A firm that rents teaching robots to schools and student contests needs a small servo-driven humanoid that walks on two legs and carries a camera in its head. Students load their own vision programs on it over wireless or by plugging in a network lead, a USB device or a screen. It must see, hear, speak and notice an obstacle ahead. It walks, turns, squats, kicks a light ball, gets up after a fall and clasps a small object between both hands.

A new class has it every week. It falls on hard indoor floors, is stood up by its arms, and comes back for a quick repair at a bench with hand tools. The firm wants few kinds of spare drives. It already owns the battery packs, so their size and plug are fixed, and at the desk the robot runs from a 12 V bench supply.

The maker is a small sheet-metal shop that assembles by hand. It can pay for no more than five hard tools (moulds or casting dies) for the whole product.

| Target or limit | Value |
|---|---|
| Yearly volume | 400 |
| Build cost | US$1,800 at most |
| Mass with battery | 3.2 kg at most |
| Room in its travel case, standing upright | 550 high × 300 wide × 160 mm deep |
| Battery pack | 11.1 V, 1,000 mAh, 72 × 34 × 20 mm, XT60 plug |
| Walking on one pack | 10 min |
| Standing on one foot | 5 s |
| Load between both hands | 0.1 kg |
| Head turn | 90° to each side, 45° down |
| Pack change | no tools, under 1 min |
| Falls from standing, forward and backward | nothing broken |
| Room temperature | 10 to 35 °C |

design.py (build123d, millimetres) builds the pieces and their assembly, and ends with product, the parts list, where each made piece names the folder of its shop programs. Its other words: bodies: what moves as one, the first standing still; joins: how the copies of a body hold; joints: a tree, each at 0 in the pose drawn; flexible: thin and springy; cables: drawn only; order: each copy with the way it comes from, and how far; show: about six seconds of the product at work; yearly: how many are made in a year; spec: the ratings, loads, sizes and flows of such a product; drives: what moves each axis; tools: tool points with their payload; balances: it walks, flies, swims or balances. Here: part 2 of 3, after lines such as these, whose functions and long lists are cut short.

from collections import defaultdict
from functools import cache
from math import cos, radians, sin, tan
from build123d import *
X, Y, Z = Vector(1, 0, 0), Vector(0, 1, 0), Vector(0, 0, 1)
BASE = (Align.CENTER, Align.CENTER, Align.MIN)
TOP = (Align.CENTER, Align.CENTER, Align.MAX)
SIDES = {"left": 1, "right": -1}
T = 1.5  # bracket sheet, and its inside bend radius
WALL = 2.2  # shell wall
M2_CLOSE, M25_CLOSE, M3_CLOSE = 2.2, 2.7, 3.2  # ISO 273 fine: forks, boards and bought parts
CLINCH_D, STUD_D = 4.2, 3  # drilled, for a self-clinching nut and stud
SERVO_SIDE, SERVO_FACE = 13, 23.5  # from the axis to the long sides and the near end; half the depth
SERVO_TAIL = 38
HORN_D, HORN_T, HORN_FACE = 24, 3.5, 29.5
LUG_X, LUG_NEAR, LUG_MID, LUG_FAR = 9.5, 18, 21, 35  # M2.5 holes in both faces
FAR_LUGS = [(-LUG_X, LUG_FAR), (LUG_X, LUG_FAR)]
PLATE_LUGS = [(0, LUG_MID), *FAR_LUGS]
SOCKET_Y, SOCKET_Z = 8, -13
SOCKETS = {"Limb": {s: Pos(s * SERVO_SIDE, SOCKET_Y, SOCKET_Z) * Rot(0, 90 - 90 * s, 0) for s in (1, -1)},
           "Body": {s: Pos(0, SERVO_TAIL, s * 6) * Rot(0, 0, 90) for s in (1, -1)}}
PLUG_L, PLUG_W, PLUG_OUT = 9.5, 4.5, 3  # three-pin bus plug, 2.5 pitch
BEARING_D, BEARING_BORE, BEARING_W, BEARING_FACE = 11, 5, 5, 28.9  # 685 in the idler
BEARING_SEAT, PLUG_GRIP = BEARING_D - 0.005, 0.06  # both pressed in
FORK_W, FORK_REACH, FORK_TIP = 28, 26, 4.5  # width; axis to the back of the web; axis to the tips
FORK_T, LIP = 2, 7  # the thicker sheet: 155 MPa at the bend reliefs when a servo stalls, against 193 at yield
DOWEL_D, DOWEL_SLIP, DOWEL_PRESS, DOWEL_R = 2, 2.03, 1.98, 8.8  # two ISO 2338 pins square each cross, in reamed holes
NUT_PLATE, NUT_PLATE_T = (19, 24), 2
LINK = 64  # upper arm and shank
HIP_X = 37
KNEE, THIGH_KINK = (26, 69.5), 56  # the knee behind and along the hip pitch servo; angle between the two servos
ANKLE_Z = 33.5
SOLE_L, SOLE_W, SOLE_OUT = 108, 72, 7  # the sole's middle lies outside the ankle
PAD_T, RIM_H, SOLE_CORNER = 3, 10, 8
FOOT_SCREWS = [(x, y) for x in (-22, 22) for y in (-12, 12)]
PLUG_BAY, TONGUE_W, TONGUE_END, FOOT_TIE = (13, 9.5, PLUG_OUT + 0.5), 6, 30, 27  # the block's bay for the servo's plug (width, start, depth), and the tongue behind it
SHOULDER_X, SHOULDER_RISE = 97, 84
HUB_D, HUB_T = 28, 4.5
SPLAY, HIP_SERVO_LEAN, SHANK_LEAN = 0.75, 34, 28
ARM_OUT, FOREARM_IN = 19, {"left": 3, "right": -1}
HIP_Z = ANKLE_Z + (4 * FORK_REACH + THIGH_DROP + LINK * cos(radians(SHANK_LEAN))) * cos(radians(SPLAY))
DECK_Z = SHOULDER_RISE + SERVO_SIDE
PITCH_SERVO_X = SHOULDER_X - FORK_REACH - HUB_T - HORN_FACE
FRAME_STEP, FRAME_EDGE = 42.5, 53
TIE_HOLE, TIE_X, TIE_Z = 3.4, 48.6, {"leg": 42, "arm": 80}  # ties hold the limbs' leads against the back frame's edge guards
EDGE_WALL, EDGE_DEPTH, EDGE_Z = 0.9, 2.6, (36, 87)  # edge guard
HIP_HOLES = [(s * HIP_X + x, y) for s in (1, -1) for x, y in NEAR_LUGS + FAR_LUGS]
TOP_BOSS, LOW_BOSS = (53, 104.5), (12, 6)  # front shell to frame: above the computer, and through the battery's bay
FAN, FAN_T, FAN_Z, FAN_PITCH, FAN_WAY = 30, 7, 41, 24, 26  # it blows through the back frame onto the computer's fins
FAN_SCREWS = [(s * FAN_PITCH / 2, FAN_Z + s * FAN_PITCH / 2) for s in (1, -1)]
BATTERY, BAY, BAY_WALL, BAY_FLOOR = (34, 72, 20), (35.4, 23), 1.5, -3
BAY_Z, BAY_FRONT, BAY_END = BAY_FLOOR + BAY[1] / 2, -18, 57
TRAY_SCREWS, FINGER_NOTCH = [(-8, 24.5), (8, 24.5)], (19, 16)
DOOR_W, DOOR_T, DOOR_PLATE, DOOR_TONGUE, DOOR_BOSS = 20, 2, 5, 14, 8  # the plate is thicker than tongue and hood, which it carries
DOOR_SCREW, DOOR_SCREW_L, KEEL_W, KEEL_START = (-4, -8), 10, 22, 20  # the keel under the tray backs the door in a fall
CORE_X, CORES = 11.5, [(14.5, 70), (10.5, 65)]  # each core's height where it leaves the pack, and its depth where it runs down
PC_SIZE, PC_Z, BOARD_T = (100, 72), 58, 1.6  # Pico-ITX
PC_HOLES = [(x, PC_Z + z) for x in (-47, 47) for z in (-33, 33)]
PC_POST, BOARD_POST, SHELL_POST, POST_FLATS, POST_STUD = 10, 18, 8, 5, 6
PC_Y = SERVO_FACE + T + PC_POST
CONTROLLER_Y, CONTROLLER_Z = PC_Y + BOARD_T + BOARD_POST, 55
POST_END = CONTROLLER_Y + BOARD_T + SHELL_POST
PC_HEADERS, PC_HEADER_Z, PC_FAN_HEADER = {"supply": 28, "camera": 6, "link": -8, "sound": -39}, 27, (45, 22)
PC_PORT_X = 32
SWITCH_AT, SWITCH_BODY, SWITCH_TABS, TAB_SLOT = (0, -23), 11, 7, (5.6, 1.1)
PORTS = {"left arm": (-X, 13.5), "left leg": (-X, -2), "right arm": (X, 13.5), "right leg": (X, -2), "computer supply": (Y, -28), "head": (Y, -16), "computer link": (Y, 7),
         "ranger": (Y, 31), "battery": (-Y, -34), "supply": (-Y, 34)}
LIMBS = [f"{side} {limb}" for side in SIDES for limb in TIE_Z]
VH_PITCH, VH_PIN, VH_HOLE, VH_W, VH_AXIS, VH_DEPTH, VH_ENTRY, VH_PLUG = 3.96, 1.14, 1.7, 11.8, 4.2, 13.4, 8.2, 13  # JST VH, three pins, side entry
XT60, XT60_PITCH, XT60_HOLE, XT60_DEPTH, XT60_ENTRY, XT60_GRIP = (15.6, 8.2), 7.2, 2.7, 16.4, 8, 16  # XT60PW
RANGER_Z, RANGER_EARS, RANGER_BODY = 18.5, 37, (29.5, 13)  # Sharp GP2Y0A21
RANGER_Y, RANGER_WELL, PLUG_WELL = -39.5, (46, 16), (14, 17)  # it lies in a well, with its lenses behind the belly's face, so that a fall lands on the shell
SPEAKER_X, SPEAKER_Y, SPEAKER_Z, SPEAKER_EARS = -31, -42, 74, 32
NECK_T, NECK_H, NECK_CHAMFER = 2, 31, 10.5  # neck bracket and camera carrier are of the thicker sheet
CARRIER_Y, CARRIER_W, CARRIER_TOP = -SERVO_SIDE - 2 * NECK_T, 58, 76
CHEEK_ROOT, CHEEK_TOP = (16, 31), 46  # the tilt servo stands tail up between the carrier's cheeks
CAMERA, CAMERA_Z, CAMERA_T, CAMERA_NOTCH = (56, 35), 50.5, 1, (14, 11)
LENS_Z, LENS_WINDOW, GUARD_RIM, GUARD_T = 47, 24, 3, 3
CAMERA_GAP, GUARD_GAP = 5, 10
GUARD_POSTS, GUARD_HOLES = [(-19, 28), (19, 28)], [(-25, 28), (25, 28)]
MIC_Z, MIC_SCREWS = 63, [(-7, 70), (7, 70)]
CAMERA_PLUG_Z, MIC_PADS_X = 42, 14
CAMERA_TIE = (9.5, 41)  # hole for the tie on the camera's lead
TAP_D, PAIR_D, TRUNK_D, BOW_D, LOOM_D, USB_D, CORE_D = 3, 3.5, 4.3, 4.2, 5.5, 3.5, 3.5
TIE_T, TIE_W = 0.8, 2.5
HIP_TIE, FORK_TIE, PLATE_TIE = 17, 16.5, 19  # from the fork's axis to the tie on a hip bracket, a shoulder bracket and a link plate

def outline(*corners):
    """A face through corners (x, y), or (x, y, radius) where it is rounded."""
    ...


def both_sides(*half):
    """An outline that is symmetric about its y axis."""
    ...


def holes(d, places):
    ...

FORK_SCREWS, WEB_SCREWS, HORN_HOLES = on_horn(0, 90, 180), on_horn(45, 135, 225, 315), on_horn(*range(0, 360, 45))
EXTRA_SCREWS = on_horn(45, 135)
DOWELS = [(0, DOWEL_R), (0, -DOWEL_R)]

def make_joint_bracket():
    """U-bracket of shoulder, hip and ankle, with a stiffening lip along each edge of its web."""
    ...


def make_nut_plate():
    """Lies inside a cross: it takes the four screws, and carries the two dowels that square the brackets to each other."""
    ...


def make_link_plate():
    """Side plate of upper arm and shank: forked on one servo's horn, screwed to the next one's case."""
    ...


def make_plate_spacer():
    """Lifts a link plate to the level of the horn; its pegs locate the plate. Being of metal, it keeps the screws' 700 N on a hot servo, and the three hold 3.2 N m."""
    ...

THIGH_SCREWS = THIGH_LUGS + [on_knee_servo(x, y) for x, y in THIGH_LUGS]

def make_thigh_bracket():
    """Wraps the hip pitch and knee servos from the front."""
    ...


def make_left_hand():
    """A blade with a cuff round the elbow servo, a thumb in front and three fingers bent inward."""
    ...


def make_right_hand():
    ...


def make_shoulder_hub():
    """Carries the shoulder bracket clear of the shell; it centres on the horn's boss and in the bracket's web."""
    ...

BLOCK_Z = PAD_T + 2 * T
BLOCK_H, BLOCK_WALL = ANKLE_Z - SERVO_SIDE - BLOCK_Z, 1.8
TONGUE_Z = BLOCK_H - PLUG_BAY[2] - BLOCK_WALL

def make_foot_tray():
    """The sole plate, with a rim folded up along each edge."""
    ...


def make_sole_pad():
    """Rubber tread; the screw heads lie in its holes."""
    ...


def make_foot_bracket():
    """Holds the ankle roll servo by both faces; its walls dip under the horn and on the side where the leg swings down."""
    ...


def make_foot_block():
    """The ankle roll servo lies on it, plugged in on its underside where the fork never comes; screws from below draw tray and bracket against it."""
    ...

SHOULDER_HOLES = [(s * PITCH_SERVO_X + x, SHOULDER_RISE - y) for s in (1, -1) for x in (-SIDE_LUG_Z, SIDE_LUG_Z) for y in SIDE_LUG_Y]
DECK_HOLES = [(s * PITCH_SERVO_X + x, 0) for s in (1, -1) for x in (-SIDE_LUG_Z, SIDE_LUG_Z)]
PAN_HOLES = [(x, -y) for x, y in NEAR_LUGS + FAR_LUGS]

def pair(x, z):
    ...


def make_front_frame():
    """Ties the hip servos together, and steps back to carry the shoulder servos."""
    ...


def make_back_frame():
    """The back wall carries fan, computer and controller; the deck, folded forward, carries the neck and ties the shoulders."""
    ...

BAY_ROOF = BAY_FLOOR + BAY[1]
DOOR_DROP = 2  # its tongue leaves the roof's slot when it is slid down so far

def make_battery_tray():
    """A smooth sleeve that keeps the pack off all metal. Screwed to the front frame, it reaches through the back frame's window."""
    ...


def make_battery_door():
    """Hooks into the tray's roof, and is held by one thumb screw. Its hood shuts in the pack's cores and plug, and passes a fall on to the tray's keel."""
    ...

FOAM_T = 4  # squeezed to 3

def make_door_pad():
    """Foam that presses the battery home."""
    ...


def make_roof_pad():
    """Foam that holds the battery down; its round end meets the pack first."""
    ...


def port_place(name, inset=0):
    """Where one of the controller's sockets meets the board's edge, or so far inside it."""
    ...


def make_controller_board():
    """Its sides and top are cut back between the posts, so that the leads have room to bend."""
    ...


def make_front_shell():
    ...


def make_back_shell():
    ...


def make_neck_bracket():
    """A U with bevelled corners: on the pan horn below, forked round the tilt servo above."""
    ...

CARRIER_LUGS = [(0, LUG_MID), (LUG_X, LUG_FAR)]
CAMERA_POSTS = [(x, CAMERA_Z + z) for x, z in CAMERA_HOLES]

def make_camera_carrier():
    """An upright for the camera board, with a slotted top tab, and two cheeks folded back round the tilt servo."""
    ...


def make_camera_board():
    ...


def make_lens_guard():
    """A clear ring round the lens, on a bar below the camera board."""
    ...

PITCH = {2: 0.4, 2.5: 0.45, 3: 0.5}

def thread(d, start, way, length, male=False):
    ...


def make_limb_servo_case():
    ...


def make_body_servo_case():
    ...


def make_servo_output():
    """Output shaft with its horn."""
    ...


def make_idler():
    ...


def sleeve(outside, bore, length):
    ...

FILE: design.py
def hexagon(flats, bore, length):
    with BuildPart() as part:
        with BuildSketch():
            RegularPolygon(flats / 2, 6, major_radius=False)
            Circle(bore / 2, mode=Mode.SUBTRACT)
        extrude(amount=length)
    return part.part


HEADS = {2: (4, 1.6), 2.5: (5, 2.1), 3: (5.6, 2.4), 2.2: (4.2, 1.8), 2.9: (5.5, 2.4)}


def pan_screw(d, length):
    (head, high), point = HEADS[d], 0.12 * d if d in PITCH else 0.8 * d
    with BuildPart() as screw:
        with BuildSketch(Plane.XZ):
            add(outline((0, -length), (d / 2 - min(point, 0.4 * d), -length), (d / 2, point - length), (d / 2, 0), (head / 2, 0), (head / 2, 0.45 * high), (0.3 * head, high), (0, high)))
        revolve(axis=Axis.Z)
        with BuildSketch(Plane.XY.offset(high)):
            Rectangle(0.5 * head, 0.12 * head)
            Rectangle(0.12 * head, 0.5 * head)
        extrude(amount=-high / 2, mode=Mode.SUBTRACT)
    return screw.part


def cap_screw(length):
    """M2, with a hexagon socket."""
    with BuildPart() as screw:
        with BuildSketch(Plane.XZ):
            add(outline((0, -length), (0.76, -length), (1, 0.24 - length), (1, 0), (1.9, 0), (1.9, 1.8), (1.75, 2), (0, 2)))
        revolve(axis=Axis.Z)
        with BuildSketch(Plane.XY.offset(2)):
            RegularPolygon(0.75, 6, major_radius=False)
        extrude(amount=-1.1, mode=Mode.SUBTRACT)
    return screw.part


def make_bus_plug():
    """Right-angle plug; x points out of the servo's side."""
    with BuildPart() as plug:
        Box(2 * PLUG_OUT, PLUG_L + PLUG_GRIP, PLUG_W + PLUG_GRIP)
        chamfer(plug.faces().sort_by(Axis.X)[0].edges(), 0.4)
    return plug.part


def hex_post(length, depth):
    """M3 post, male below and female above."""
    with BuildPart() as part:
        with BuildSketch():
            RegularPolygon(POST_FLATS / 2, 6, major_radius=False)
        extrude(amount=length)
        Cylinder(1.5, POST_STUD, align=TOP)
        with Locations((0, 0, length)):
            Cylinder(1.5, depth, align=TOP, mode=Mode.SUBTRACT)
    return part.part


def post_threads(length, depth):
    return [thread(3, (0, 0, 0), -Z, POST_STUD, male=True), thread(3, (0, 0, length), -Z, depth)]


def pin(d, length):
    with BuildPart() as part:
        Cylinder(d / 2, length, align=BASE)
        chamfer(part.edges().filter_by(GeomType.CIRCLE), d / 10)
    return part.part


def make_thumb_screw():
    """DIN 653 M3, knurled."""
    with BuildPart() as screw:
        Cylinder(6, 2.5, align=BASE)
        chamfer(screw.edges().filter_by(GeomType.CIRCLE), 0.3)
        Cylinder(1.5, DOOR_SCREW_L, align=TOP)
    return screw.part


def make_insert():
    with BuildPart() as insert:
        Cylinder(2, 4, align=TOP)
        Cylinder(1.5, 4, align=TOP, mode=Mode.SUBTRACT)
    return insert.part


def make_clinch_nut():
    with BuildPart() as nut:
        Cylinder(3.15, 1.5, align=BASE)
        Cylinder(CLINCH_D / 2, 0.9, align=TOP)
        Cylinder(1.25, 4, mode=Mode.SUBTRACT)
    return nut.part


def make_computer():
    """Pico-ITX board: processor and heat sink on the underside, toward the fan; network, USB and video ports at the lower edge."""
    edge = -PC_SIZE[1] / 2
    with BuildPart() as computer:
        with BuildSketch():
            RectangleRounded(*PC_SIZE, 2)
            add(holes(M3_CLOSE, [(x, z - PC_Z) for x, z in PC_HOLES]), mode=Mode.SUBTRACT)
        extrude(amount=BOARD_T)
        with Locations((0, -4, 0)):
            Box(78, 54, 2, align=TOP)
            with GridLocations(4, 1, 20, 1):
                Box(1.2, 54, 7, align=TOP)
        on_edge = (Align.CENTER, Align.MIN, Align.MIN)
        with Locations((-PC_PORT_X, edge, BOARD_T), (PC_PORT_X, edge, BOARD_T)):
            Box(16, 21, 13.5, align=on_edge)
        for x, z, wide, high in ((-PC_PORT_X, 2.5, 11.9, 8.3), (PC_PORT_X, 1, 14, 4.6), (PC_PORT_X, 7.6, 12.5, 5.1)):  # RJ45; HDMI under USB A
            with Locations((x, edge, BOARD_T + z)):
                Box(wide, 12, high, align=on_edge, mode=Mode.SUBTRACT)
        with Locations(*[(-x, PC_HEADER_Z, BOARD_T) for x in PC_HEADERS.values()]):
            Box(8, 5, 6, align=BASE)
        with Locations((-PC_FAN_HEADER[0], PC_FAN_HEADER[1], 0)):
            Box(4, 6, 4, align=TOP)
    return computer.part


def make_fan():
    with BuildPart() as fan:
        with BuildSketch():
            RectangleRounded(FAN, FAN, 2.5)
            Circle(FAN / 2 - 1, mode=Mode.SUBTRACT)
            with GridLocations(FAN_PITCH, FAN_PITCH, 2, 2):
                Circle(M3_CLOSE / 2, mode=Mode.SUBTRACT)
        extrude(amount=FAN_T)
        with BuildSketch():  # struts
            Rectangle(FAN - 1, 1.5)
            Rectangle(1.5, FAN - 1)
        extrude(amount=1)
        Cylinder(7.5, FAN_T - 0.5, align=BASE)
        with PolarLocations(10.2, 7), Locations((0, 0, 4)):
            Box(6.2, 6, 0.6, rotation=(35, 0, 0))
    return fan.part


def make_battery():
    with BuildPart() as battery:
        Box(*BATTERY, align=(Align.CENTER, Align.MIN, Align.MIN))
        fillet(battery.edges(), 2)
    return battery.part


def make_ranger():
    """Infrared ranger; z points at what it measures, from the back of its ears."""
    with BuildPart() as ranger:
        with Locations((0, 0, -6)):
            Box(*RANGER_BODY, 8, align=BASE)
        with BuildSketch():
            SlotCenterToCenter(RANGER_EARS, 7.5)
            add(holes(M3_CLOSE, pair(RANGER_EARS / 2, 0)), mode=Mode.SUBTRACT)
        extrude(amount=T)
        with Locations((-10, 0, 2)):
            Box(8.4, 8.4, 5.5, align=BASE)
        with Locations((6, 0, 2)):
            Box(16.3, 8.4, 5.5, align=BASE)
        with Locations((-10, 0, 7.5), (10, 0, 7.5)):  # emitter and receiver lenses
            Cylinder(3, 1, align=TOP, mode=Mode.SUBTRACT)
        with Locations((0, RANGER_BODY[1] / 2 - 0.5, -2)):  # socket for the plug
            Box(8, 3, 4, align=(Align.CENTER, Align.MIN, Align.CENTER))
    return ranger.part


def make_ranger_plug():
    """JST PH, three pins."""
    with BuildPart() as plug:
        Box(10, 6, 8, align=(Align.CENTER, Align.MIN, Align.CENTER))
        with Locations((0, 0, -1)):
            Box(8 - PLUG_GRIP, 2, 4 - PLUG_GRIP, align=(Align.CENTER, Align.MIN, Align.CENTER), mode=Mode.SUBTRACT)
    return plug.part


def make_speaker():
    with BuildPart() as speaker:
        with BuildSketch():
            RectangleRounded(20, 26, 4)
            SlotCenterToCenter(SPEAKER_EARS, 6, rotation=90)
            add(holes(M25_CLOSE, [(0, SPEAKER_EARS / 2), (0, -SPEAKER_EARS / 2)]), mode=Mode.SUBTRACT)
        extrude(amount=T)
        Cylinder(8, 6, align=BASE)
        Cone(8.5, 4, 1.2, align=BASE, mode=Mode.SUBTRACT)
    return speaker.part


def make_microphone():
    """An electret capsule on a small board."""
    with BuildPart() as microphone:
        with BuildSketch():
            add(both_sides((6, -6, 3), (6, 3), (10, 4, 1), (10, 10, 1.5)))
            add(holes(M2_CLOSE, [(x, z - MIC_Z) for x, z in MIC_SCREWS]), mode=Mode.SUBTRACT)
        extrude(amount=T)
        Cylinder(4.85, 7, align=BASE)
    return microphone.part


def make_camera_module():
    with BuildPart() as module:
        Box(9, 10, 4, align=BASE)
        Cylinder(3.8, 6, align=BASE)
        with Locations((0, 0, 6)):
            Cone(1, 2.5, 1, align=TOP, mode=Mode.SUBTRACT)
    return module.part


def make_rocker_switch():
    with BuildPart() as switch:
        Box(21, 15, 2, align=BASE)
        Box(19, 12.7, 11, align=TOP)
        with Locations((-3.5, 0, 0), (3.5, 0, 0)):
            Box(0.8, 4.8, 17, align=TOP)
        with BuildSketch(Plane.XZ):
            add(outline((-8.3, 2), (8.3, 2), (8.3, 5), (-8.3, 3)))
        extrude(amount=5, both=True)
    return switch.part


# Sockets and plugs on the controller: the origin lies on the board's edge, on the contacts' axis; z points out of the socket, y away from the board.


def make_limb_socket():
    with BuildPart() as socket:
        with Locations((0, 0, -VH_ENTRY)):
            Box(VH_W, 2 * VH_AXIS, VH_DEPTH - VH_ENTRY + 1, align=TOP)
        with GridLocations(VH_PITCH, 1, 3, 1):
            Box(VH_PIN, VH_PIN, VH_ENTRY, align=TOP)
    return socket.part


def make_limb_plug():
    with BuildPart() as plug:
        with Locations((0, 0, -VH_ENTRY)):
            Box(VH_W, 7.2, VH_PLUG, align=BASE)
            with Locations((0, 4.8, 0)):
                Box(5, 2.4, VH_PLUG - 3, align=BASE)  # latch
            with GridLocations(VH_PITCH, 1, 3, 1):
                Box(VH_PIN - PLUG_GRIP, VH_PIN - PLUG_GRIP, VH_ENTRY + 1, align=BASE, mode=Mode.SUBTRACT)
    return plug.part


def xt60_section(wall):
    """Keyed by two bevelled corners."""
    x, y = XT60[0] / 2 - wall, XT60[1] / 2 - wall
    return outline((-x, -y), (x - 2, -y), (x, 2 - y), (x, y - 2), (x - 2, y), (-x, y))


def make_supply_socket():
    with BuildPart() as socket:
        extrude(xt60_section(0), -XT60_DEPTH - 2)
        extrude(xt60_section(1), -XT60_ENTRY - 0.3, mode=Mode.SUBTRACT)
    return socket.part


def make_battery_plug():
    with BuildPart() as plug:
        extrude(xt60_section(0), XT60_GRIP)
        extrude(xt60_section(1 - PLUG_GRIP / 2), -XT60_ENTRY)
    return plug.part


def make_edge_guard():
    """A U-profile; the sheet's edge lies on its floor, at x = 0."""
    with BuildPart() as guard:
        with BuildSketch():
            half = T / 2 + EDGE_WALL
            add(outline((-EDGE_DEPTH, -half), (EDGE_WALL, -half, 1.2), (EDGE_WALL, half, 1.2), (-EDGE_DEPTH, half)))
            Rectangle(EDGE_DEPTH, T - PLUG_GRIP, align=(Align.MAX, Align.CENTER), mode=Mode.SUBTRACT)
        extrude(amount=(EDGE_Z[1] - EDGE_Z[0]) / 2, both=True)
    return guard.part


def make_cable_tie():
    with BuildPart() as tie:
        add(sleeve(LOOM_D + 2, LOOM_D, TIE_W))
        with Locations((LOOM_D / 2 + 2.2, 0, TIE_W / 2)):
            Box(3.5, 4.5, 4)
    return tie.part


def anchor_tie(strip, t, d, under=False):
    """A cable tie drawn tight round a strip of sheet and a lead, which runs along z on the strip's face at y = 0. Its lock lies on the lead, or under the strip."""
    with BuildPart() as tie:
        with BuildSketch():
            add(inside := both_sides((strip / 2, -t), (strip / 2, 0), (d / 2, d)))
            offset(amount=TIE_T)
            add(inside, mode=Mode.SUBTRACT)
        extrude(amount=TIE_W / 2, both=True)
        with Locations((0, -t - TIE_T / 2 - 3 if under else d + TIE_T / 2, 0)):
            Box(4.5, 3, 4, align=(Align.CENTER, Align.MIN, Align.CENTER))
    return tie.part


def edge_tie(d):
    """The same through a hole, round the edge guard and a lead that lies on it, at x = 0."""
    start = TIE_X + TIE_T / 2 - FRAME_EDGE - EDGE_WALL
    with BuildPart() as tie:
        with BuildSketch():
            with Locations(((start + d) / 2, 0)):
                RectangleRounded(d - start + 2 * TIE_T, d + 2 * TIE_T, 1)
                Rectangle(d - start, d, mode=Mode.SUBTRACT)
        extrude(amount=TIE_W / 2, both=True)
        with Locations((-1, d / 2 + 2.2, 0)):
            Box(4.5, 3.5, 4)
    return tie.part


HIP_STRIP, CHEEK_STRIP = FORK_W / 2 - TIE_T, CHEEK_TOP - CAMERA_TIE[1] - TIE_T / 2  # what the ties take in, between slot or hole and edge


# ---------------------------------------------------------------- putting it together

places, bodies, joins, order, joints, drives, cables = defaultdict(list), defaultdict(list), [], [], [], [], []
STALL_TORQUE, SERVO_SPEED = 2.5, 330  # at 12 V; 2.3 N m and 305 degrees a second when the pack is down to 11.1 V. A fifth of stall is held for long.
# One foot asks 1.1 N m of the hip roll, and a squat or kick up to 0.75 of knee and ankle. So these poses are held for 10 s at most, and the robot walks for one pack
# at a time; the controller reads each servo's temperature, and sits the robot down at 70 C.


def frame(origin, z, y):
    return Plane(origin, x_dir=y.cross(z), z_dir=z).location


def point(at, *local):
    return (at * Pos(*local)).position


def way(at, local):
    return point(at, *local) - at.position


def put(piece, body, at):
    """Sets a copy of a piece on a body, and gives its name."""
    places[piece].append(at)
    bodies[body].append(name := f"{piece}-{len(places[piece])}")
    return name


def step(copies, side=None, travel=15):
    return {"put": copies, "from": list(side), "travel": travel} if side else {"put": copies}


def group(name, *steps):
    order.append({"group": name, "steps": list(steps)})
    return "@" + name


def screwed(piece, body, at, spots, z):
    """The step that drives screws down the z axis of a frame, their heads on the level z."""
    return step([put(piece, body, at * Pos(x, y, z)) for x, y in spots], way(at, Z))


def turned_over(at):
    return at * Rot(0, 180, 0)


def servo(name, case_body, case_at, horn_body, horn_at, plugs, kind="Limb"):
    """A servo ready to fit, with its plugs, and with bearing and idler if it goes into a fork."""
    case, output = put(f"{kind} servo case", case_body, case_at), put(f"{kind} servo output", horn_body, horn_at)
    steps, back = [step([case, output]), screwed("Centre screw", horn_body, horn_at, [(0, 0)], BEARING_FACE)], way(case_at, -Z)
    for s in plugs:
        plug = put("Bus plug", case_body, socket := case_at * SOCKETS[kind][s])
        joins.append([plug, case, "press"])  # a keyed plug with a friction lock
        steps.append(step([plug], way(socket, X)))
    if kind == "Limb":
        seat = turned_over(case_at) * Pos(0, 0, BEARING_FACE - BEARING_W)
        inner, outer, idler = put("Bearing inner ring", case_body, seat), put("Bearing outer ring", horn_body, seat), put("Idler", horn_body, turned_over(horn_at))
        joins.append([outer, idler, "press"])
        steps += [step([inner, outer], back), step([idler], back), screwed("Centre screw", case_body, turned_over(case_at), [(0, 0)], BEARING_FACE)]
    drives.append({"joint": name, "by": [case, output], "rated": STALL_TORQUE / 5, "peak": STALL_TORQUE, "speed": SERVO_SPEED, "brake": False})
    return group(name + " servo", *steps)


def hinge(name, on, moves, at, axis, low, high, **more):
    joints.append({"name": name, "type": "hinge", "on": on, "moves": moves, "at": list(at.position), "axis": list(axis), "range": [low, high], **more})


def fork_screws(body, at, t=FORK_T, extra=()):
    """Class 10.9 at 0.45 N m, 1100 N each, tightened again after the run-in. At a friction of 0.15, three on the horn hold 4.7 N m, and 3.3 with 30% of that preload gone; five hold 7.8."""
    return [screwed("Screw M2x5", body, at, [*FORK_SCREWS, *extra], HORN_FACE + t), screwed("Screw M2x5", body, turned_over(at), FORK_SCREWS, HORN_FACE + t)]


def case_screws(body, at, spots, t=T):
    """The same holes of a servo's two faces, through a bracket."""
    return [screwed("Screw M2.5x6", body, at, spots, SERVO_FACE + t), screwed("Screw M2.5x6", body, turned_over(at), [(-x, y) for x, y in spots], SERVO_FACE + t)]


def cross(body, first, second):
    """Two joint brackets drop back to back, at right angles, on the dowels of a nut plate, and are screwed to it."""
    webs, up = first * Pos(0, FORK_REACH, 0) * Rot(-90, 0, 0), way(first, Y)
    plate = put("Nut plate", body, seat := webs * Pos(0, 0, -FORK_T - NUT_PLATE_T))
    dowels = screwed("Dowel", body, seat, DOWELS, 0)
    joins.extend([dowel, plate, "press"] for dowel in dowels["put"])
    return group(body, step([plate]), dowels, step([put("Joint bracket", body, first)], up, 40), step([put("Joint bracket", body, second)], up),
                 screwed("Screw M2x6", body, webs, WEB_SCREWS, FORK_T))


def link_plates(body, case_at):
    """The steps that fix a spacer and a link plate to each face of a servo."""
    steps = []
    for face in (case_at, turned_over(case_at)):
        steps += [step([put("Plate spacer", body, face * Pos(0, 0, SERVO_FACE))], way(face, Z)),
                  step([put("Link plate", body, face * Pos(0, LINK, HORN_FACE) * Rot(0, 0, 180))], way(face, Z)),
                  screwed("Screw M2.5x12", body, face, PLATE_LUGS, HORN_FACE + T)]
    return steps


def leaning(angle):
    """Downward, leaning forward by an angle."""
    return Vector(0, -sin(radians(angle)), -cos(radians(angle)))


TORSO = Pos(0, 0, HIP_Z)
FRONT_VIEW, BACK_VIEW = TORSO * frame((0, 0, 0), -Y, Z), TORSO * frame((0, 0, 0), Y, Z)
bodies["torso"] = []
at = {}  # the frames of the servos, by joint


def build_leg(side, s):
    hip, thigh, shank, ankle, foot = (f"{side} {link}" for link in ("hip cross", "thigh", "shank", "ankle cross", "foot"))
    leg, inward = TORSO * Pos(s * HIP_X, 0, 0) * Rot(0, -s * SPLAY, 0), X * -s
    hip_roll, hip_pitch = leg * frame((0, 0, 0), -Y, -Z), leg * frame((0, 0, -2 * FORK_REACH), inward, Z)
    thigh_at = leg * frame((0, 0, -2 * FORK_REACH), -X, leaning(HIP_SERVO_LEAN))
    knee = point(leg.inverse() * thigh_at, *KNEE, 0)
    ankle_centre = knee + leaning(-SHANK_LEAN) * LINK
    knee_fork = leg * frame(knee, inward, leaning(-SHANK_LEAN))
    ankle_pitch, ankle_roll = leg * frame(ankle_centre, inward, -Z), leg * frame(ankle_centre - Z * 2 * FORK_REACH, -Y, Z)
    sole = Pos(ankle_roll.position + X * s * SOLE_OUT - Z * ANKLE_Z) * Rot(0, 0, 90 - 90 * s)
    at[side, "hip roll"] = FRONT_VIEW * Pos(s * HIP_X, 0, 0)
    at[side, "hip pitch"] = leg * frame((0, 0, -2 * FORK_REACH), inward, leaning(HIP_SERVO_LEAN))
    at[side, "knee"] = leg * frame(knee, inward, -leaning(HIP_SERVO_LEAN - THIGH_KINK))
    at[side, "ankle pitch"] = leg * frame(ankle_centre, inward, -leaning(-SHANK_LEAN))
    at[side, "ankle roll"] = frame(ankle_roll.position, -Y, X * s)

    at[side, "hip fork"], at[side, "knee fork"], at[side, "block"] = hip_pitch, knee_fork, Pos(sole.position + Z * BLOCK_Z)

    # A leg has five axes, with no hip yaw. Nothing locks the hip: only for its full swing the controller moves the arms and the other leg aside
    clear = {f"{each} shoulder roll": 110 for each in SIDES} | {f"{each} hip roll": 25 for each in SIDES if each != side}
    hinge(f"{side} hip roll", "torso", hip, hip_roll, Y * -s, -21 - SPLAY, 94 - SPLAY, after=clear)
    hinge(f"{side} hip pitch", hip, thigh, hip_pitch, way(leg, -X), -59, 69)
    hinge(f"{side} knee", thigh, shank, knee_fork, way(leg, X), -41, 90)
    hinge(f"{side} ankle pitch", shank, ankle, ankle_pitch, way(leg, -X), -88, 62)
    hinge(f"{side} ankle roll", ankle, foot, ankle_roll, Y * s, -19.5, 80.5)

    hip_servo = servo(f"{side} hip roll", "torso", at[side, "hip roll"], hip, hip_roll, [s])
    pitch_servo = servo(f"{side} hip pitch", thigh, at[side, "hip pitch"], hip, hip_pitch, [s])
    knee_servo = servo(f"{side} knee", thigh, at[side, "knee"], shank, knee_fork, [s])
    ankle_servo = servo(f"{side} ankle pitch", shank, at[side, "ankle pitch"], ankle, ankle_pitch, [-s])
    foot_servo = servo(f"{side} ankle roll", foot, at[side, "ankle roll"], ankle, ankle_roll, [s])

    tray, pad = put("Foot tray", foot, sole), put("Sole pad", foot, sole)
    joins.append([pad, tray, "glue"])
    foot_group = group(foot, step([tray]), step([put("Foot bracket", foot, sole)], Z, 30), step([put("Foot block", foot, at[side, "block"])], Z, 30),
                       screwed("Tapping screw 2.9x13", foot, turned_over(sole), FOOT_SCREWS, -PAD_T), step([pad], -Z), step([foot_servo], Z, 30),
                       *case_screws(foot, at[side, "ankle roll"], [(s * LUG_X, LUG_NEAR), (s * LUG_X, LUG_FAR)]))
    shank_group = group(shank, step([ankle_servo]), *link_plates(shank, at[side, "ankle pitch"]))
    thigh_group = group(thigh, step([put("Thigh bracket", thigh, thigh_at)]), step([pitch_servo], way(thigh_at, -Y), 40), step([knee_servo], way(thigh_at, X), 50),
                        *case_screws(thigh, thigh_at, THIGH_SCREWS))
    hip_cross, ankle_cross = cross(hip, hip_roll, hip_pitch), cross(ankle, ankle_pitch, ankle_roll)
    whole = group(f"{side} leg", step([foot_group]), step([ankle_cross], Z, 30), *fork_screws(ankle, ankle_roll),
                  step([shank_group], way(leg, Z), 30), *fork_screws(ankle, ankle_pitch, extra=EXTRA_SCREWS),  # five screws on the inner side
                  step([thigh_group], way(knee_fork, -Y), 30), *fork_screws(shank, knee_fork, T),
                  step([hip_cross], way(leg, Z), 30), *fork_screws(hip, hip_pitch, extra=EXTRA_SCREWS))  # five screws on the inner side
    return hip_servo, [step([whole], way(leg, -Z), 40), *fork_screws(hip, hip_roll)]


def build_arm(side, s):
    shoulder, upper, forearm = (f"{side} {link}" for link in ("shoulder", "upper arm", "forearm"))
    centre = TORSO * Pos(s * SHOULDER_X, 0, SHOULDER_RISE)
    fork = at[side, "shoulder fork"] = centre * frame((0, 0, 0), -Y, X * -s)
    pitch = at[side, "shoulder pitch"] = TORSO * frame((s * PITCH_SERVO_X, 0, SHOULDER_RISE), X * s, -Z)
    roll = at[side, "shoulder roll"] = centre * Rot(0, -s * ARM_OUT, 0) * frame((0, 0, 0), -Y, -Z)
    elbow_fork = roll * Pos(0, LINK, 0) * Rot(0, 0, 180)
    hand = Pos(elbow_fork.position) * Rot(0, s * FOREARM_IN[side], 0)
    at[side, "elbow fork"] = elbow_fork
    elbow = at[side, "elbow"] = hand * frame((0, 0, 0), -Y, -Z)

    hinge(f"{side} shoulder pitch", "torso", shoulder, centre, -X, -180, 180)
    hinge(f"{side} shoulder roll", shoulder, upper, centre, Y * -s, -15 - ARM_OUT, 160 - ARM_OUT)
    hinge(f"{side} elbow", upper, forearm, hand, Y * s, -80, 80, after={f"{side} shoulder roll": 70})  # free at any time; the arm is raised only for the full swing

    pitch_servo = servo(f"{side} shoulder pitch", "torso", pitch, shoulder, pitch, [1], "Body")
    roll_servo = servo(f"{side} shoulder roll", upper, roll, shoulder, fork, [-s])
    elbow_servo = servo(f"{side} elbow", forearm, elbow, upper, elbow_fork, [-s])
    forearm_group = group(forearm, step([elbow_servo]), step([put(f"{side.capitalize()} hand", forearm, hand)], way(hand, -Z)), *case_screws(forearm, elbow, FAR_LUGS))
    whole = group(f"{side} arm", step([roll_servo]), *link_plates(upper, roll), step([forearm_group], way(roll, Y), 30), *fork_screws(upper, elbow_fork, T))
    return pitch_servo, [step([put("Shoulder hub", shoulder, pitch * Pos(0, 0, HORN_FACE))], X * s), step([put("Joint bracket", shoulder, fork)], X * s),
                         screwed("Screw M2x10", shoulder, pitch, WEB_SCREWS, HORN_FACE + HUB_T + FORK_T), step([whole], X * s, 40), *fork_screws(shoulder, fork)]


def build_head():
    pan = at["pan"] = TORSO * frame((0, 0, DECK_Z - SERVO_FACE), Z, -Y)
    neck = Pos(point(pan, 0, 0, HORN_FACE))
    head = neck * Pos(0, 0, NECK_H)
    tilt, fork = head * frame((0, 0, 0), X, Z), head * frame((0, 0, 0), X, -Z)
    face, rear = head * frame((0, CARRIER_Y, 0), -Y, Z), head * frame((0, CARRIER_Y + NECK_T, 0), Y, Z)
    at["tilt"], at["head"] = tilt, head
    board_top = CAMERA_GAP + CAMERA_T
    hinge("head pan", "torso", "neck", head, Z, -102.5, 102.5)
    hinge("head tilt", "neck", "head", head, X, -20, 55)

    pan_servo = servo("head pan", "torso", pan, "neck", pan, [1, -1], "Body")
    tilt_servo = servo("head tilt", "head", tilt, "neck", fork, [1])
    board, module = put("Camera board", "head", face * Pos(0, CAMERA_Z, CAMERA_GAP)), put("Camera module", "head", face * Pos(0, LENS_Z, board_top))
    joins.append([module, board, "solder"])
    camera = group("camera", step([put("Camera carrier", "head", head)]), step([put("Microphone", "head", face * Pos(0, MIC_Z, 0))], -Y),
                   screwed("Screw M2x6", "head", face, MIC_SCREWS, T), screwed("Nut M2", "head", rear, MIC_SCREWS, 0),
                   screwed("Board spacer", "head", face, CAMERA_POSTS, 0), step([board], -Y), step([module], -Y),
                   screwed("Screw M2x10", "head", face, CAMERA_POSTS, board_top), {"put": screwed("Nut M2", "head", rear, CAMERA_POSTS, 0)["put"], "path": [[0, 4, 0], [0, 0, 15]]},
                   screwed("Screw M2x6", "head", rear, GUARD_POSTS, 0), screwed("Guard post", "head", face, GUARD_POSTS, 0),
                   step([put("Lens guard", "head", face * Pos(0, 0, GUARD_GAP))], -Y), screwed("Screw M2x6", "head", face, GUARD_POSTS, GUARD_GAP + GUARD_T))
    whole = group("head", step([tilt_servo]), step([camera], Z, 40), *case_screws("head", tilt, CARRIER_LUGS, NECK_T))
    return pan_servo, [step([put("Neck bracket", "neck", neck)], Z, 30), screwed("Screw M2x5", "neck", neck, HORN_HOLES, NECK_T),
                       step([whole], Z, 30), *fork_screws("neck", fork, NECK_T)]


def build_chest():
    """The front shell with ranger and speaker."""
    front, ranger_at = put("Front shell", "torso", TORSO), FRONT_VIEW * Pos(0, RANGER_Z, -RANGER_Y)
    ranger, plug = put("Ranger", "torso", ranger_at), put("Ranger plug", "torso", ranger_at * Pos(0, RANGER_BODY[1] / 2 + 0.5, -1))
    speaker_at = BACK_VIEW * Pos(-SPEAKER_X, SPEAKER_Z, SPEAKER_Y)
    joins.append([plug, ranger, "press"])  # a keyed plug with a friction lock
    sensor = group("ranger", step([ranger]), step([plug], Z))
    return group("chest", step([front]), step([sensor], -Y, 20), screwed("Tapping screw 2.9x9.5", "torso", ranger_at, pair(RANGER_EARS / 2, 0), T),
                 step([put("Speaker", "torso", speaker_at)], Y, 60), screwed("Tapping screw 2.2x9.5", "torso", speaker_at, [(0, SPEAKER_EARS / 2), (0, -SPEAKER_EARS / 2)], T))


CONTROLLER_FACE = BACK_VIEW * Pos(0, CONTROLLER_Z, CONTROLLER_Y + BOARD_T)


def mouth(name, high):
    return CONTROLLER_FACE * frame((*port_place(name), high), PORTS[name][0], Z)


def build_controller():
    """The board with its rocker and heavy sockets; the steps that plug in the limbs, and the battery."""
    board = put("Controller board", "torso", BACK_VIEW * Pos(0, CONTROLLER_Z, CONTROLLER_Y))
    parts, plugging = [put("Rocker switch", "torso", CONTROLLER_FACE * Pos(*SWITCH_AT, SWITCH_BODY)), put("Supply socket", "torso", mouth("supply", XT60[1] / 2))], []
    for kind, where in [*[("Limb", mouth(limb, VH_AXIS)) for limb in LIMBS], ("Battery", mouth("battery", XT60[1] / 2))]:
        parts.append(put(f"{kind} socket", "torso", where))
        joins.append([plug := put(f"{kind} plug", "torso", where), parts[-1], "press"])  # keyed plugs with a latch or a friction lock
        plugging.append(step([plug], way(where, Z)))
    joins.extend([part, board, "solder"] for part in parts)
    return group("controller", step([board]), step(parts, Y)), plugging[:-1], plugging[-1]


DOOR_SCREW_BEHIND = -DOOR_SCREW[0], DOOR_SCREW[1]


def build_battery_bay():
    tray, mouth_at = put("Battery tray", "torso", TORSO), BACK_VIEW * Pos(0, 0, BAY_END)
    insert = screwed("Insert M3", "torso", mouth_at, [DOOR_SCREW_BEHIND], 0)
    door, pad = put("Battery door", "torso", TORSO), put("Door pad", "torso", turned_over(mouth_at * Pos(0, BAY_Z, 0)))
    liner = put("Roof pad", "torso", turned_over(TORSO * Pos(0, BAY_FRONT + BATTERY[1] / 2, BAY_ROOF)))
    joins.extend([[*insert["put"], tray, "press"], [pad, door, "glue"], [liner, tray, "glue"]])  # the insert is knurled and melted in
    return group("tray", step([tray]), insert, {"put": [liner], "path": [[0, 0, -5], [0, 70, 0]]}), group("door", step([door]), step([pad], -Y))


def on_edge(s, z, out=0):
    """A place on a side edge of the back frame; x points outward, and y backward."""
    return TORSO * Pos(s * (FRAME_EDGE + out), SERVO_FACE + T / 2, z) * Rot(0, 90 - 90 * s, 0)


def on_face(fork, x, y, z):
    """A place on a fork's leg, for a lead that runs along that leg; y points away from the leg's face."""
    return fork * frame((x, y, z), Y, Z * (1 if z > 0 else -1))


def touching(piece, body, where):
    """The copy of a piece on a body that lies nearest to a place."""
    copies = [name for name in bodies[body] if name.startswith(piece + "-")]
    return min(copies, key=lambda name: (point(places[piece][int(name.split("-")[1]) - 1], *MIDDLE[piece]) - where.position).length)


MIDDLE = {"Joint bracket": (0, 0, 0), "Link plate": (0, PLATE_TIE, 0), "Foot block": (0, 0, 0)}

def tie_leads(back_frame):
    """Strain relief on both sides of the joints: on the back frame, each hip bracket, shank, foot, shoulder bracket and upper arm, and on the head."""
    ties = []

    def tie(name, piece, body, where, holder):
        at[name] = where
        ties.append(put(piece, body, where))
        joins.append([ties[-1], holder, "tie"])

    for side, s in SIDES.items():
        tie((side, "leg tie"), "Frame tie", "torso", on_edge(s, TIE_Z["leg"], EDGE_WALL), back_frame)
        tie((side, "arm tie"), "Shoulder tie", "torso", on_edge(s, TIE_Z["arm"], EDGE_WALL), back_frame)
        for name, piece, link, holder, where in (("hip tie", "Hip tie", "hip cross", "Joint bracket", on_face(at[side, "hip fork"], -s * (FORK_W - HIP_STRIP) / 2, HIP_TIE, -HORN_FACE - FORK_T)),
                                                 ("shank tie", "Plate tie", "shank", "Link plate", on_face(at[side, "knee fork"], 0, PLATE_TIE, -HORN_FACE - T)),
                                                 ("foot tie", "Foot tie", "foot", "Foot block", at[side, "block"] * frame((0, FOOT_TIE, TONGUE_Z + BLOCK_WALL), Y, Z)),
                                                 ("fork tie", "Fork tie", "shoulder", "Joint bracket", on_face(at[side, "shoulder fork"], s * (FORK_W - HIP_STRIP) / 2, FORK_TIE, -HORN_FACE - FORK_T)),
                                                 ("upper arm tie", "Arm tie", "upper arm", "Link plate", on_face(at[side, "elbow fork"], 0, PLATE_TIE, -HORN_FACE - T))):
            tie((side, name), piece, f"{side} {link}", where, touching(holder, f"{side} {link}", where))
    tie("camera tie", "Camera tie", "head", at["head"] * frame((SERVO_FACE, CAMERA_TIE[0], CHEEK_TOP - CHEEK_STRIP / 2), Y, -X), "Camera carrier-1")
    return {"put": ties, "in_place": "tied"}


def build_robot():
    hip_servos, legs = zip(*[build_leg(side, s) for side, s in SIDES.items()])
    pitch_servos, arms = zip(*[build_arm(side, s) for side, s in SIDES.items()])
    pan_servo, head = build_head()
    chest, (controller, limb_plugs, battery_plug), (tray, door) = build_chest(), build_controller(), build_battery_bay()
    back_frame = put("Back frame", "torso", TORSO)
    studs = step([put("Stud", "torso", BACK_VIEW * Pos(x, z, SERVO_FACE)) for x, z in PC_HOLES], -Y)
    nuts = screwed("Clinch nut", "torso", BACK_VIEW, [(-x, z) for x, z in FAN_SCREWS], SERVO_FACE + T)
    joins.extend([copy, back_frame, "press"] for copy in studs["put"] + nuts["put"])  # self-clinching: the sheet flows into a groove under a toothed head
    guards = [step([put("Edge guard", "torso", on_edge(s, sum(EDGE_Z) / 2))], X * s) for s in SIDES.values()]
    joins.extend([*guard["put"], back_frame, "clamp"] for guard in guards)
    order.extend([
        step([back_frame]), studs, nuts,
        step([put("Fan", "torso", FRONT_VIEW * Pos(0, FAN_Z, -SERVO_FACE))], -Y, 70),
        screwed("Screw M2.5x10", "torso", FRONT_VIEW, FAN_SCREWS, FAN_T - SERVO_FACE),
        *[step([name], -Z, 70) for name in (pan_servo, *pitch_servos)],
        screwed("Screw M2.5x6", "torso", TORSO, PAN_HOLES + DECK_HOLES, DECK_Z + T),
        *[step([name], -Y, 80) for name in hip_servos],
        screwed("Screw M2.5x6", "torso", BACK_VIEW, HIP_HOLES, SERVO_FACE + T),
        *guards,
        step([tray], -Y, 100),
        step([put("Front frame", "torso", TORSO)], -Y, 40),
        screwed("Screw M2.5x6", "torso", FRONT_VIEW, HIP_HOLES, SERVO_FACE + T),
        screwed("Tapping screw 2.9x9.5", "torso", FRONT_VIEW, TRAY_SCREWS, SERVO_FACE + T),
        screwed("Screw M2.5x6", "torso", FRONT_VIEW, SHOULDER_HOLES, SERVO_SIDE + T),
        *legs[0], *legs[1], *arms[0], *arms[1], *head,
        # Each standoff is screwed onto its stud and bears on the frame, so a fall on the back only presses the columns together.
        screwed("Standoff", "torso", BACK_VIEW, PC_HOLES, SERVO_FACE + T),
        step([put("Computer", "torso", BACK_VIEW * Pos(0, PC_Z, PC_Y))], Y, 30),
        screwed("Board post", "torso", BACK_VIEW, PC_HOLES, PC_Y + BOARD_T),
        step([controller], Y, 30),
        screwed("Shell post", "torso", BACK_VIEW, PC_HOLES, CONTROLLER_Y + BOARD_T),
        # The chest's leads are laid over the deck with their plugs on; every lead but the battery's is plugged in while the back is still open.
        step([chest], -Y, 70),
        screwed("Tapping screw 2.9x13", "torso", BACK_VIEW, pair(*TOP_BOSS), -SERVO_SIDE),
        screwed("Tapping screw 2.9x13", "torso", BACK_VIEW, pair(*LOW_BOSS), -SERVO_FACE),
        *limb_plugs,
        tie_leads(back_frame),
        step([put("Back shell", "torso", TORSO)], Y, 90),
        screwed("Screw M3x6", "torso", BACK_VIEW, PC_HOLES, POST_END + WALL),
        step([put("Battery", "torso", TORSO * Pos(0, BAY_FRONT, BAY_FLOOR))], Y, 100),
        battery_plug,
        {"put": [door], "path": [[0, 0, -DOOR_DROP], [0, FOAM_T + 1, 0], [0, 0, -40]]},
        screwed("Thumb screw", "torso", BACK_VIEW, [DOOR_SCREW_BEHIND], BAY_END + DOOR_PLATE),
    ])


# ---------------------------------------------------------------- leads


def lead(d, *stations):
    """A cable through stations (body, frame, place, heading)."""
    cables.append({"d": d, "finish": "black rubber", "through": [[body, list(point(where, *place)), list(way(where, heading).normalized())] for body, where, place, heading in stations]})


def backward(station):
    *place, heading = station
    return *place, -Vector(heading)


def port(name, aside=0):
    """Where a lead leaves one of the controller's sockets, or the plug in it."""
    high, out = (VH_AXIS, VH_PLUG - VH_ENTRY) if name in LIMBS else (3, 0)
    return "torso", mouth(name, high), (aside, 0, out), Z


def header(name, pin=0):
    return "torso", TORSO, (PC_HEADERS[name] + pin, PC_Y + BOARD_T + 3, PC_Z + PC_HEADER_Z + 2.5), -Z


def along(body, *stations, s=1):
    """Stations (place, heading) on a body as it stands, measured from between the hips and given for the left side."""
    return [(body, TORSO, (s * x, y, z), (s * u, v, w)) for (x, y, z), (u, v, w) in stations]


def arc(body, where, centre, spoke, ahead, turn):
    """Stations round a centre, from the end of a spoke, where the lead heads ahead."""
    return [(body, where, centre + spoke * cos(a) + ahead * spoke.length * sin(a), ahead * cos(a) - spoke.normalized() * sin(a)) for a in map(radians, range(0, turn + 1, 30))]


WIRE_X = SERVO_SIDE + PLUG_OUT / 2  # where the wires leave a limb servo's plug
PLUG_TAIL, PLUG_FLANK = SOCKET_Y + PLUG_L / 2, SOCKET_Z - PLUG_W / 2
BINDER = (75.5, -12, -96), (0, -0.15, -1)  # the tie round the loom and its taps, beside the thigh


def off_plate(body, tie, case_at, k):
    """From the tie on a link plate round its edge to the servo's plug, outside the sweep of the fork."""
    return [(body, tie, (0, PAIR_D / 2, 0), Z), (body, case_at, (k * 15, 23, -35), (k * 0.6, -1, 0.7)), (body, case_at, (k * WIRE_X, SOCKET_Y, PLUG_FLANK), (-k * 0.1, -0.3, 1))]


def wire_leg(side, s):
    hip, thigh, shank, ankle, foot = (f"{side} {link}" for link in ("hip cross", "thigh", "shank", "ankle cross", "foot"))
    flank = lambda body, joint, k: (body, at[side, joint], (k * WIRE_X, SOCKET_Y, PLUG_FLANK), (k * 0.1, 0, -1))
    frame_tie = "torso", at[side, "leg tie"], (TRUNK_D / 2, 0, 0), Z * -s
    loom_start, = along("torso", ((56.5, 27, 21.5), (0, 0.3, -1)), s=s)
    lead(TRUNK_D, port(f"{side} leg"), *along("torso", ((56, 47, 56.5), (0, -1, 0.3)), s=s), frame_tie, loom_start)
    lead(TAP_D, frame_tie, ("torso", at[side, "hip roll"], (s * (WIRE_X + 0.3), PLUG_TAIL, SOCKET_Z), -Y))
    # From the frame's tie to the hip's the loom is 104 long, and the hip's inward roll asks 89. It crosses hip pitch and knee on their axes.
    over_hip = (77, 1, -56), (0.2, -0.3, -1)
    loom_end, = along(thigh, ((80, -16, -114), (0.2, -0.1, -1)), s=s)
    lead(LOOM_D, loom_start, *along("torso", ((53, 39.5, -3.5), (0.1, 0.2, -1)), s=s), *along(hip, ((68.5, 28.5, -22), (0.6, -1, 0)), s=s), (hip, at[side, "hip tie"], (0, LOOM_D / 2, 0), (s * 0.4, 0, -1)),
         *along(thigh, over_hip, BINDER, s=s), loom_end)
    lead(TAP_D, flank(thigh, "hip pitch", s), *along(thigh, ((68, 5, -69), (1, -0.5, 0)), s=s), backward(*along(thigh, over_hip, s=s)))
    lead(TAP_D, flank(thigh, "knee", s), *along(thigh, ((69, -33, -119), (0.9, 0.4, 0.5)), ((75.5, -14, -99), (0, 0.5, 1)), s=s))
    shank_tie = shank, at[side, "shank tie"], (0, PAIR_D / 2, 0), Z
    lead(PAIR_D, loom_end, *along(shank, ((76.5, -14.5, -129), (-0.5, 0.3, -1)), s=s), shank_tie)
    # The foot's tap hangs in a bow behind the ankle, 164 long, of which full pitch with full roll asks 152. It is tied down under the idler, and runs on under the servo to its plug
    lead(TAP_D, shank_tie, *along(shank, ((79.5, 3, -158), (0.4, 0.7, -1)), s=s), *along(ankle, ((80.5, 45, -193.5), (-0.3, 1, -0.6)), s=s),
         *along(foot, ((59.5, 64.5, -230), (-0.6, -0.3, -1)), ((50.5, 56.5, -244), (-0.7, -1, -0.5)), s=s), (foot, at[side, "foot tie"], (0, TAP_D / 2, 0), -Z),
         (foot, at[side, "ankle roll"], (s * WIRE_X, SOCKET_Y, PLUG_FLANK), Z))
    lead(TAP_D, *off_plate(shank, at[side, "shank tie"], at[side, "ankle pitch"], -s))
    place, heading = (Vector(s * x, y, z) for x, y, z in BINDER)
    put("Cable tie", thigh, TORSO * frame(place, heading, heading.cross(X * s)) * Pos(0, 0, -TIE_W / 2))


def wire_arm(side, s):
    shoulder, upper, forearm = (f"{side} {link}" for link in ("shoulder", "upper arm", "forearm"))
    roll, elbow = at[side, "shoulder roll"], at[side, "elbow"]
    frame_tie, fork_tie = ("torso", at[side, "arm tie"], (BOW_D / 2, 0, 0), Z * s), (shoulder, at[side, "fork tie"], (0, BOW_D / 2, 0), -Z)
    splice = upper, at[side, "upper arm tie"], (0, BOW_D / 2, 0), -Z
    lead(TAP_D, port(f"{side} arm", s * TAP_D), *along("torso", ((55, 48, 62.5), (0.2, -1, -0.1)), ((57, 25, 59), (-0.2, -1, -0.8)), ((49, 17, 46), (-0.8, -0.6, -0.7)),
                             ((PITCH_SERVO_X + 6, PLUG_L / 2, SHOULDER_RISE - SERVO_TAIL - PLUG_OUT / 2), (0, -1, 0.2)), s=s))
    lead(PAIR_D, port(f"{side} arm"), *along("torso", ((56, 48, 66.5), (0.2, -1, -0.2)), s=s), frame_tie)
    # The sleeved lead takes one axis at a time. Between frame and shoulder bracket it hangs in a ring, 170 long, which opens as the arm swings: half a turn forward asks 145
    # with its bends, and half a turn back 90. From the bracket it crosses the roll axis behind the idler, 70 long, of which the roll asks 63
    lead(BOW_D, frame_tie, *along("torso", ((66, 36, 98), (1, 1, 0.2)), ((81.5, 56.5, 92), (0.7, 1, -0.8)), ((84, 67, 60), (-0.4, -0.5, -1)), s=s),
         *along(shoulder, ((74.5, 52.5, 49.5), (-0.6, -1, 0)), ((68, 39.5, 60.5), (-0.2, -0.5, 1)), ((66.5, 35, 79), (0.1, -0.1, 1)), ((71.5, 34, 88), (1, -0.1, 0.8)), s=s), fork_tie,
         *along(shoulder, ((92.5, 34.5, 90.5), (1, 0.1, -0.2)), s=s), *along(upper, ((108.5, 39, 66.5), (0, -0.2, -1)), s=s), splice)
    # Two taps leave the splice under the upper arm's tie. Both plugs lie on the outer side, and both taps stay outside the sweep of the forks.
    lead(TAP_D, *off_plate(upper, at[side, "upper arm tie"], roll, -s))
    lead(TAP_D, splice, (forearm, elbow, (s, 1.5, -42), (-s * 0.4, 1, -0.3)), (forearm, elbow, (-s * 13, 17, -35), (-s * 0.6, 0.1, 1)),
         (forearm, elbow, (-s * WIRE_X, SOCKET_Y, PLUG_FLANK), (s * 0.1, -0.4, 1)))


def wire_torso_and_head():
    head, tail, pan_z = at["head"], -SERVO_TAIL - PLUG_OUT / 2, DECK_Z - SERVO_FACE
    inside = lambda *stations: along("torso", *stations)
    lead(TAP_D, port("head"), *inside(((20, 47, 99), (0.5, -1, 0)), ((35, 14, 102), -Y), ((35, -16, 102.5), (0, -1, -0.1)), ((26, -39, 88), (-0.6, -0.6, -0.8)),
                                      ((PLUG_L / 2, tail, pan_z + 6), (-1, 0, 0))))
    # Both of the head's leads stand in a bow behind the neck, 20 longer at least than full pan with full tilt asks.
    lead(TAP_D, *inside(((-PLUG_L / 2, tail, pan_z - 6), (-1, 0, 0)), ((-20, -38, 85), (-0.3, 0.7, 1)), ((-35, -14, 102.5), (-0.1, 1, 0.1)), ((-35, 12, 105), (0.1, 1, -0.1)), ((-19, 33, 98), (1, 0.3, -0.1)),
                        ((-4, 39, 107), (0.3, 0.6, 1)), ((-8, 58, 134), (-0.2, 0.3, 1))),
         ("head", head, (-13, 38, 34), (0, -1, 0.2)), ("head", at["tilt"], (WIRE_X, PLUG_TAIL, SOCKET_Z), -Y))
    lead(USB_D, ("head", head, (0, CARRIER_Y - CAMERA_GAP, CAMERA_PLUG_Z), Y), ("head", at["camera tie"], (0, USB_D / 2, 0), Z), ("head", head, (20, 55, 36), (-0.1, 1, -0.4)),
         *inside(((14, 80, 140), (-0.15, 0, -1)), ((8, 56, 115), (-0.1, -1, -0.4)), ((6, 40, 100), (0, -0.15, -1))), header("camera"))
    lead(1.2, ("head", head, (6, CARRIER_Y - 0.8, MIC_Z - 3), (1, 0.2, 0)), ("head", head, (MIC_PADS_X, CARRIER_Y - CAMERA_GAP, MIC_Z - 3), -Y))
    between = (PC_Y + CONTROLLER_Y) / 2 + BOARD_T + 3
    lead(TAP_D, port("computer supply"), *inside(((PC_HEADERS["supply"], between, DECK_Z), -Y)), header("supply"))
    lead(2, port("computer link"), *inside(((PC_HEADERS["link"], between, DECK_Z), -Y)), header("link"))
    for k in (1, -1):
        lead(1.2, *inside(((SPEAKER_X - 7.5, SPEAKER_Y + 4, SPEAKER_Z + 2 * k), (-1, 0.3, 0.5)), ((k - 42, -28, 96), (0, 0.6, 1)), ((k - 41, -14, 103), Y), ((k - 40, 22, 103), (0.2, 1, 0))),
             header("sound", k))
    lead(2, *inside(((0, RANGER_Y + 5, RANGER_Z + 12), (-0.3, 1, 0.3)), ((-6, -28, 37), (-0.7, 0.3, 1)), ((-18, -27, 53), (-0.6, 0.1, 1)), ((-30, -21, 88), (0, 0.1, 1)), ((-30, -10, 101), Y), ((-32, 47, 99), Y)), backward(port("ranger")))
    fan_x, fan_z = PC_FAN_HEADER[0], PC_Z + PC_FAN_HEADER[1]
    for k in (0.5, -0.5):  # the fan's two wires go round the edge guard
        lead(1, *inside(((FAN / 2, 20, FAN_Z + 8 + k), X), ((49, 19, 64 + k), (1, 0, 0.1)), ((55, 25, 65 + k), Y), ((49, 32, 67 + k), (-1, 0.1, 0.7)), ((fan_x + k, PC_Y - 2, fan_z - 3), Z)))
    for k, (z, y) in zip((1, -1), CORES):  # the pack's two cores pass beside the door and turn up into their plug, all under the door's hood
        pin = point(TORSO.inverse() * mouth("battery", XT60[1] / 2), k * XT60_PITCH / 2, 0, XT60_GRIP)
        bent = 3 * CORE_D
        half = (Vector(pin.X, pin.Y) - Vector(CORE_X, y)) / 2
        down = arc("torso", TORSO, Vector(CORE_X, y - bent, z - bent), Z * bent, Y, 90)
        up = arc("torso", TORSO, Vector(CORE_X, y, z - bent) + half, -half, -Z, 180)
        lead(CORE_D, *inside(((CORE_X, BAY_FRONT + BATTERY[1], z), Y)), *down, *up[1:], *inside((pin, Z)))


build_robot()
for name, sign in SIDES.items():
    wire_leg(name, sign)
    wire_arm(name, sign)
wire_torso_and_head()
order.append({"put": [f"Cable tie-{k + 1}" for k in range(len(places["Cable tie"]))], "in_place": "tied"})


def copies(piece, shape):
    return [place * shape for place in places[piece]]


if __name__ == "__main__":
    assembly = Compound(children=[
        *copies("Front frame", make_front_frame()),  # Front frame
        *copies("Back frame", make_back_frame()),  # Back frame
        *copies("Front shell", make_front_shell()),  # Front shell
        *copies("Back shell", make_back_shell()),  # Back shell
        *copies("Battery tray", make_battery_tray()),  # Battery tray
        *copies("Battery door", make_battery_door()),  # Battery door
        *copies("Door pad", make_door_pad()),  # Door pad
        *copies("Roof pad", make_roof_pad()),  # Roof pad
        *copies("Controller board", make_controller_board()),  # Controller board
        *copies("Joint bracket", make_joint_bracket()),  # Joint bracket
        *copies("Nut plate", make_nut_plate()),  # Nut plate
        *copies("Link plate", make_link_plate()),  # Link plate
        *copies("Plate spacer", make_plate_spacer()),  # Plate spacer
        *copies("Thigh bracket", make_thigh_bracket()),  # Thigh bracket
        *copies("Foot tray", make_foot_tray()),  # Foot tray
        *copies("Foot bracket", make_foot_bracket()),  # Foot bracket
        *copies("Foot block", make_foot_block()),  # Foot block
        *copies("Sole pad", make_sole_pad()),  # Sole pad
        *copies("Shoulder hub", make_shoulder_hub()),  # Shoulder hub
        *copies("Left hand", make_left_hand()),  # Left hand
        *copies("Right hand", make_right_hand()),  # Right hand
        *copies("Neck bracket", make_neck_bracket()),  # Neck bracket
        *copies("Camera carrier", make_camera_carrier()),  # Camera carrier
        *copies("Camera board", make_camera_board()),  # Camera board
        *copies("Lens guard", make_lens_guard()),  # Lens guard
        *copies("Limb servo case", make_limb_servo_case()),  # Limb servo case
        *copies("Limb servo output", make_servo_output()),  # Limb servo output
        *copies("Body servo case", make_body_servo_case()),  # Body servo case
        *copies("Body servo output", make_servo_output()),  # Body servo output
        *copies("Idler", make_idler()),  # Idler
        *copies("Bearing inner ring", sleeve(6.9, BEARING_BORE, BEARING_W)),  # Bearing inner ring
        *copies("Bearing outer ring", sleeve(BEARING_D, 7, BEARING_W)),  # Bearing outer ring
        *copies("Bus plug", make_bus_plug()),  # Bus plug
        *copies("Computer", make_computer()),  # Computer
        *copies("Fan", make_fan()),  # Fan
        *copies("Battery", make_battery()),  # Battery
        *copies("Ranger", make_ranger()),  # Ranger
        *copies("Ranger plug", make_ranger_plug()),  # Ranger plug
        *copies("Speaker", make_speaker()),  # Speaker
        *copies("Microphone", make_microphone()),  # Microphone
        *copies("Camera module", make_camera_module()),  # Camera module
        *copies("Rocker switch", make_rocker_switch()),  # Rocker switch
        *copies("Supply socket", make_supply_socket()),  # Supply socket
        *copies("Battery socket", make_supply_socket()),  # Battery socket
        *copies("Battery plug", make_battery_plug()),  # Battery plug
        *copies("Limb socket", make_limb_socket()),  # Limb socket
        *copies("Limb plug", make_limb_plug()),  # Limb plug
        *copies("Stud", pin(STUD_D, 6)),  # Stud
        *copies("Standoff", hexagon(POST_FLATS, 3, PC_POST)),  # Standoff
        *copies("Board post", hex_post(BOARD_POST, 8)),  # Board post
        *copies("Shell post", hex_post(SHELL_POST, 5)),  # Shell post
        *copies("Board spacer", sleeve(4, M2_CLOSE, CAMERA_GAP)),  # Board spacer
        *copies("Guard post", hexagon(3.5, 2, GUARD_GAP)),  # Guard post
        *copies("Edge guard", make_edge_guard()),  # Edge guard
        *copies("Cable tie", make_cable_tie()),  # Cable tie
        *copies("Frame tie", edge_tie(TRUNK_D)),  # Frame tie
        *copies("Shoulder tie", edge_tie(BOW_D)),  # Shoulder tie
        *copies("Hip tie", anchor_tie(HIP_STRIP, FORK_T, LOOM_D)),  # Hip tie
        *copies("Foot tie", anchor_tie(TONGUE_W, BLOCK_WALL, TAP_D, under=True)),  # Foot tie
        *copies("Fork tie", anchor_tie(HIP_STRIP, FORK_T, BOW_D)),  # Fork tie
        *copies("Plate tie", anchor_tie(FORK_W, T, PAIR_D)),  # Plate tie
        *copies("Arm tie", anchor_tie(FORK_W, T, BOW_D)),  # Arm tie
        *copies("Camera tie", anchor_tie(CHEEK_STRIP, NECK_T, USB_D)),  # Camera tie
        *copies("Dowel", pin(DOWEL_D, NUT_PLATE_T + 2 * FORK_T)),  # Dowel
        *copies("Insert M3", make_insert()),  # Insert M3
        *copies("Screw M2x5", cap_screw(5)),  # Screw M2x5
        *copies("Screw M2x6", pan_screw(2, 6)),  # Screw M2x6
        *copies("Screw M2x10", cap_screw(10)),  # Screw M2x10
        *copies("Screw M2.5x6", pan_screw(2.5, 6)),  # Screw M2.5x6
        *copies("Screw M2.5x10", pan_screw(2.5, 10)),  # Screw M2.5x10
        *copies("Screw M2.5x12", pan_screw(2.5, 12)),  # Screw M2.5x12
        *copies("Centre screw", pan_screw(3, 6)),  # Centre screw
        *copies("Screw M3x6", pan_screw(3, 6)),  # Screw M3x6
        *copies("Thumb screw", make_thumb_screw()),  # Thumb screw
        *copies("Tapping screw 2.2x9.5", pan_screw(2.2, 9.5)),  # Tapping screw 2.2x9.5
        *copies("Tapping screw 2.9x9.5", pan_screw(2.9, 9.5)),  # Tapping screw 2.9x9.5
        *copies("Tapping screw 2.9x13", pan_screw(2.9, 13)),  # Tapping screw 2.9x13
        *copies("Nut M2", hexagon(4, 2, 1.6)),  # Nut M2
        *copies("Clinch nut", make_clinch_nut()),  # Clinch nut
    ])


def made(name, material, finish):
    return {name: {"folder": name.lower().replace(" ", "_"), "material": material, "finish": finish}}


def stance(side, hip=0, knee=0, toes=0, sway=0, swing=0, out=0, elbow=0):
    """One side's eight axes; the ankle keeps the sole level unless the toes are raised."""
    return {f"{side} hip pitch": hip, f"{side} knee": knee, f"{side} ankle pitch": knee - hip + toes, f"{side} hip roll": sway, f"{side} ankle roll": sway,
            f"{side} shoulder pitch": swing, f"{side} shoulder roll": out, f"{side} elbow": elbow}


def scene(seconds, pan, tilt, left, right):
    return {"move": {"head pan": pan, "head tilt": tilt, **stance("left", **left), **stance("right", **right)}, "seconds": seconds}
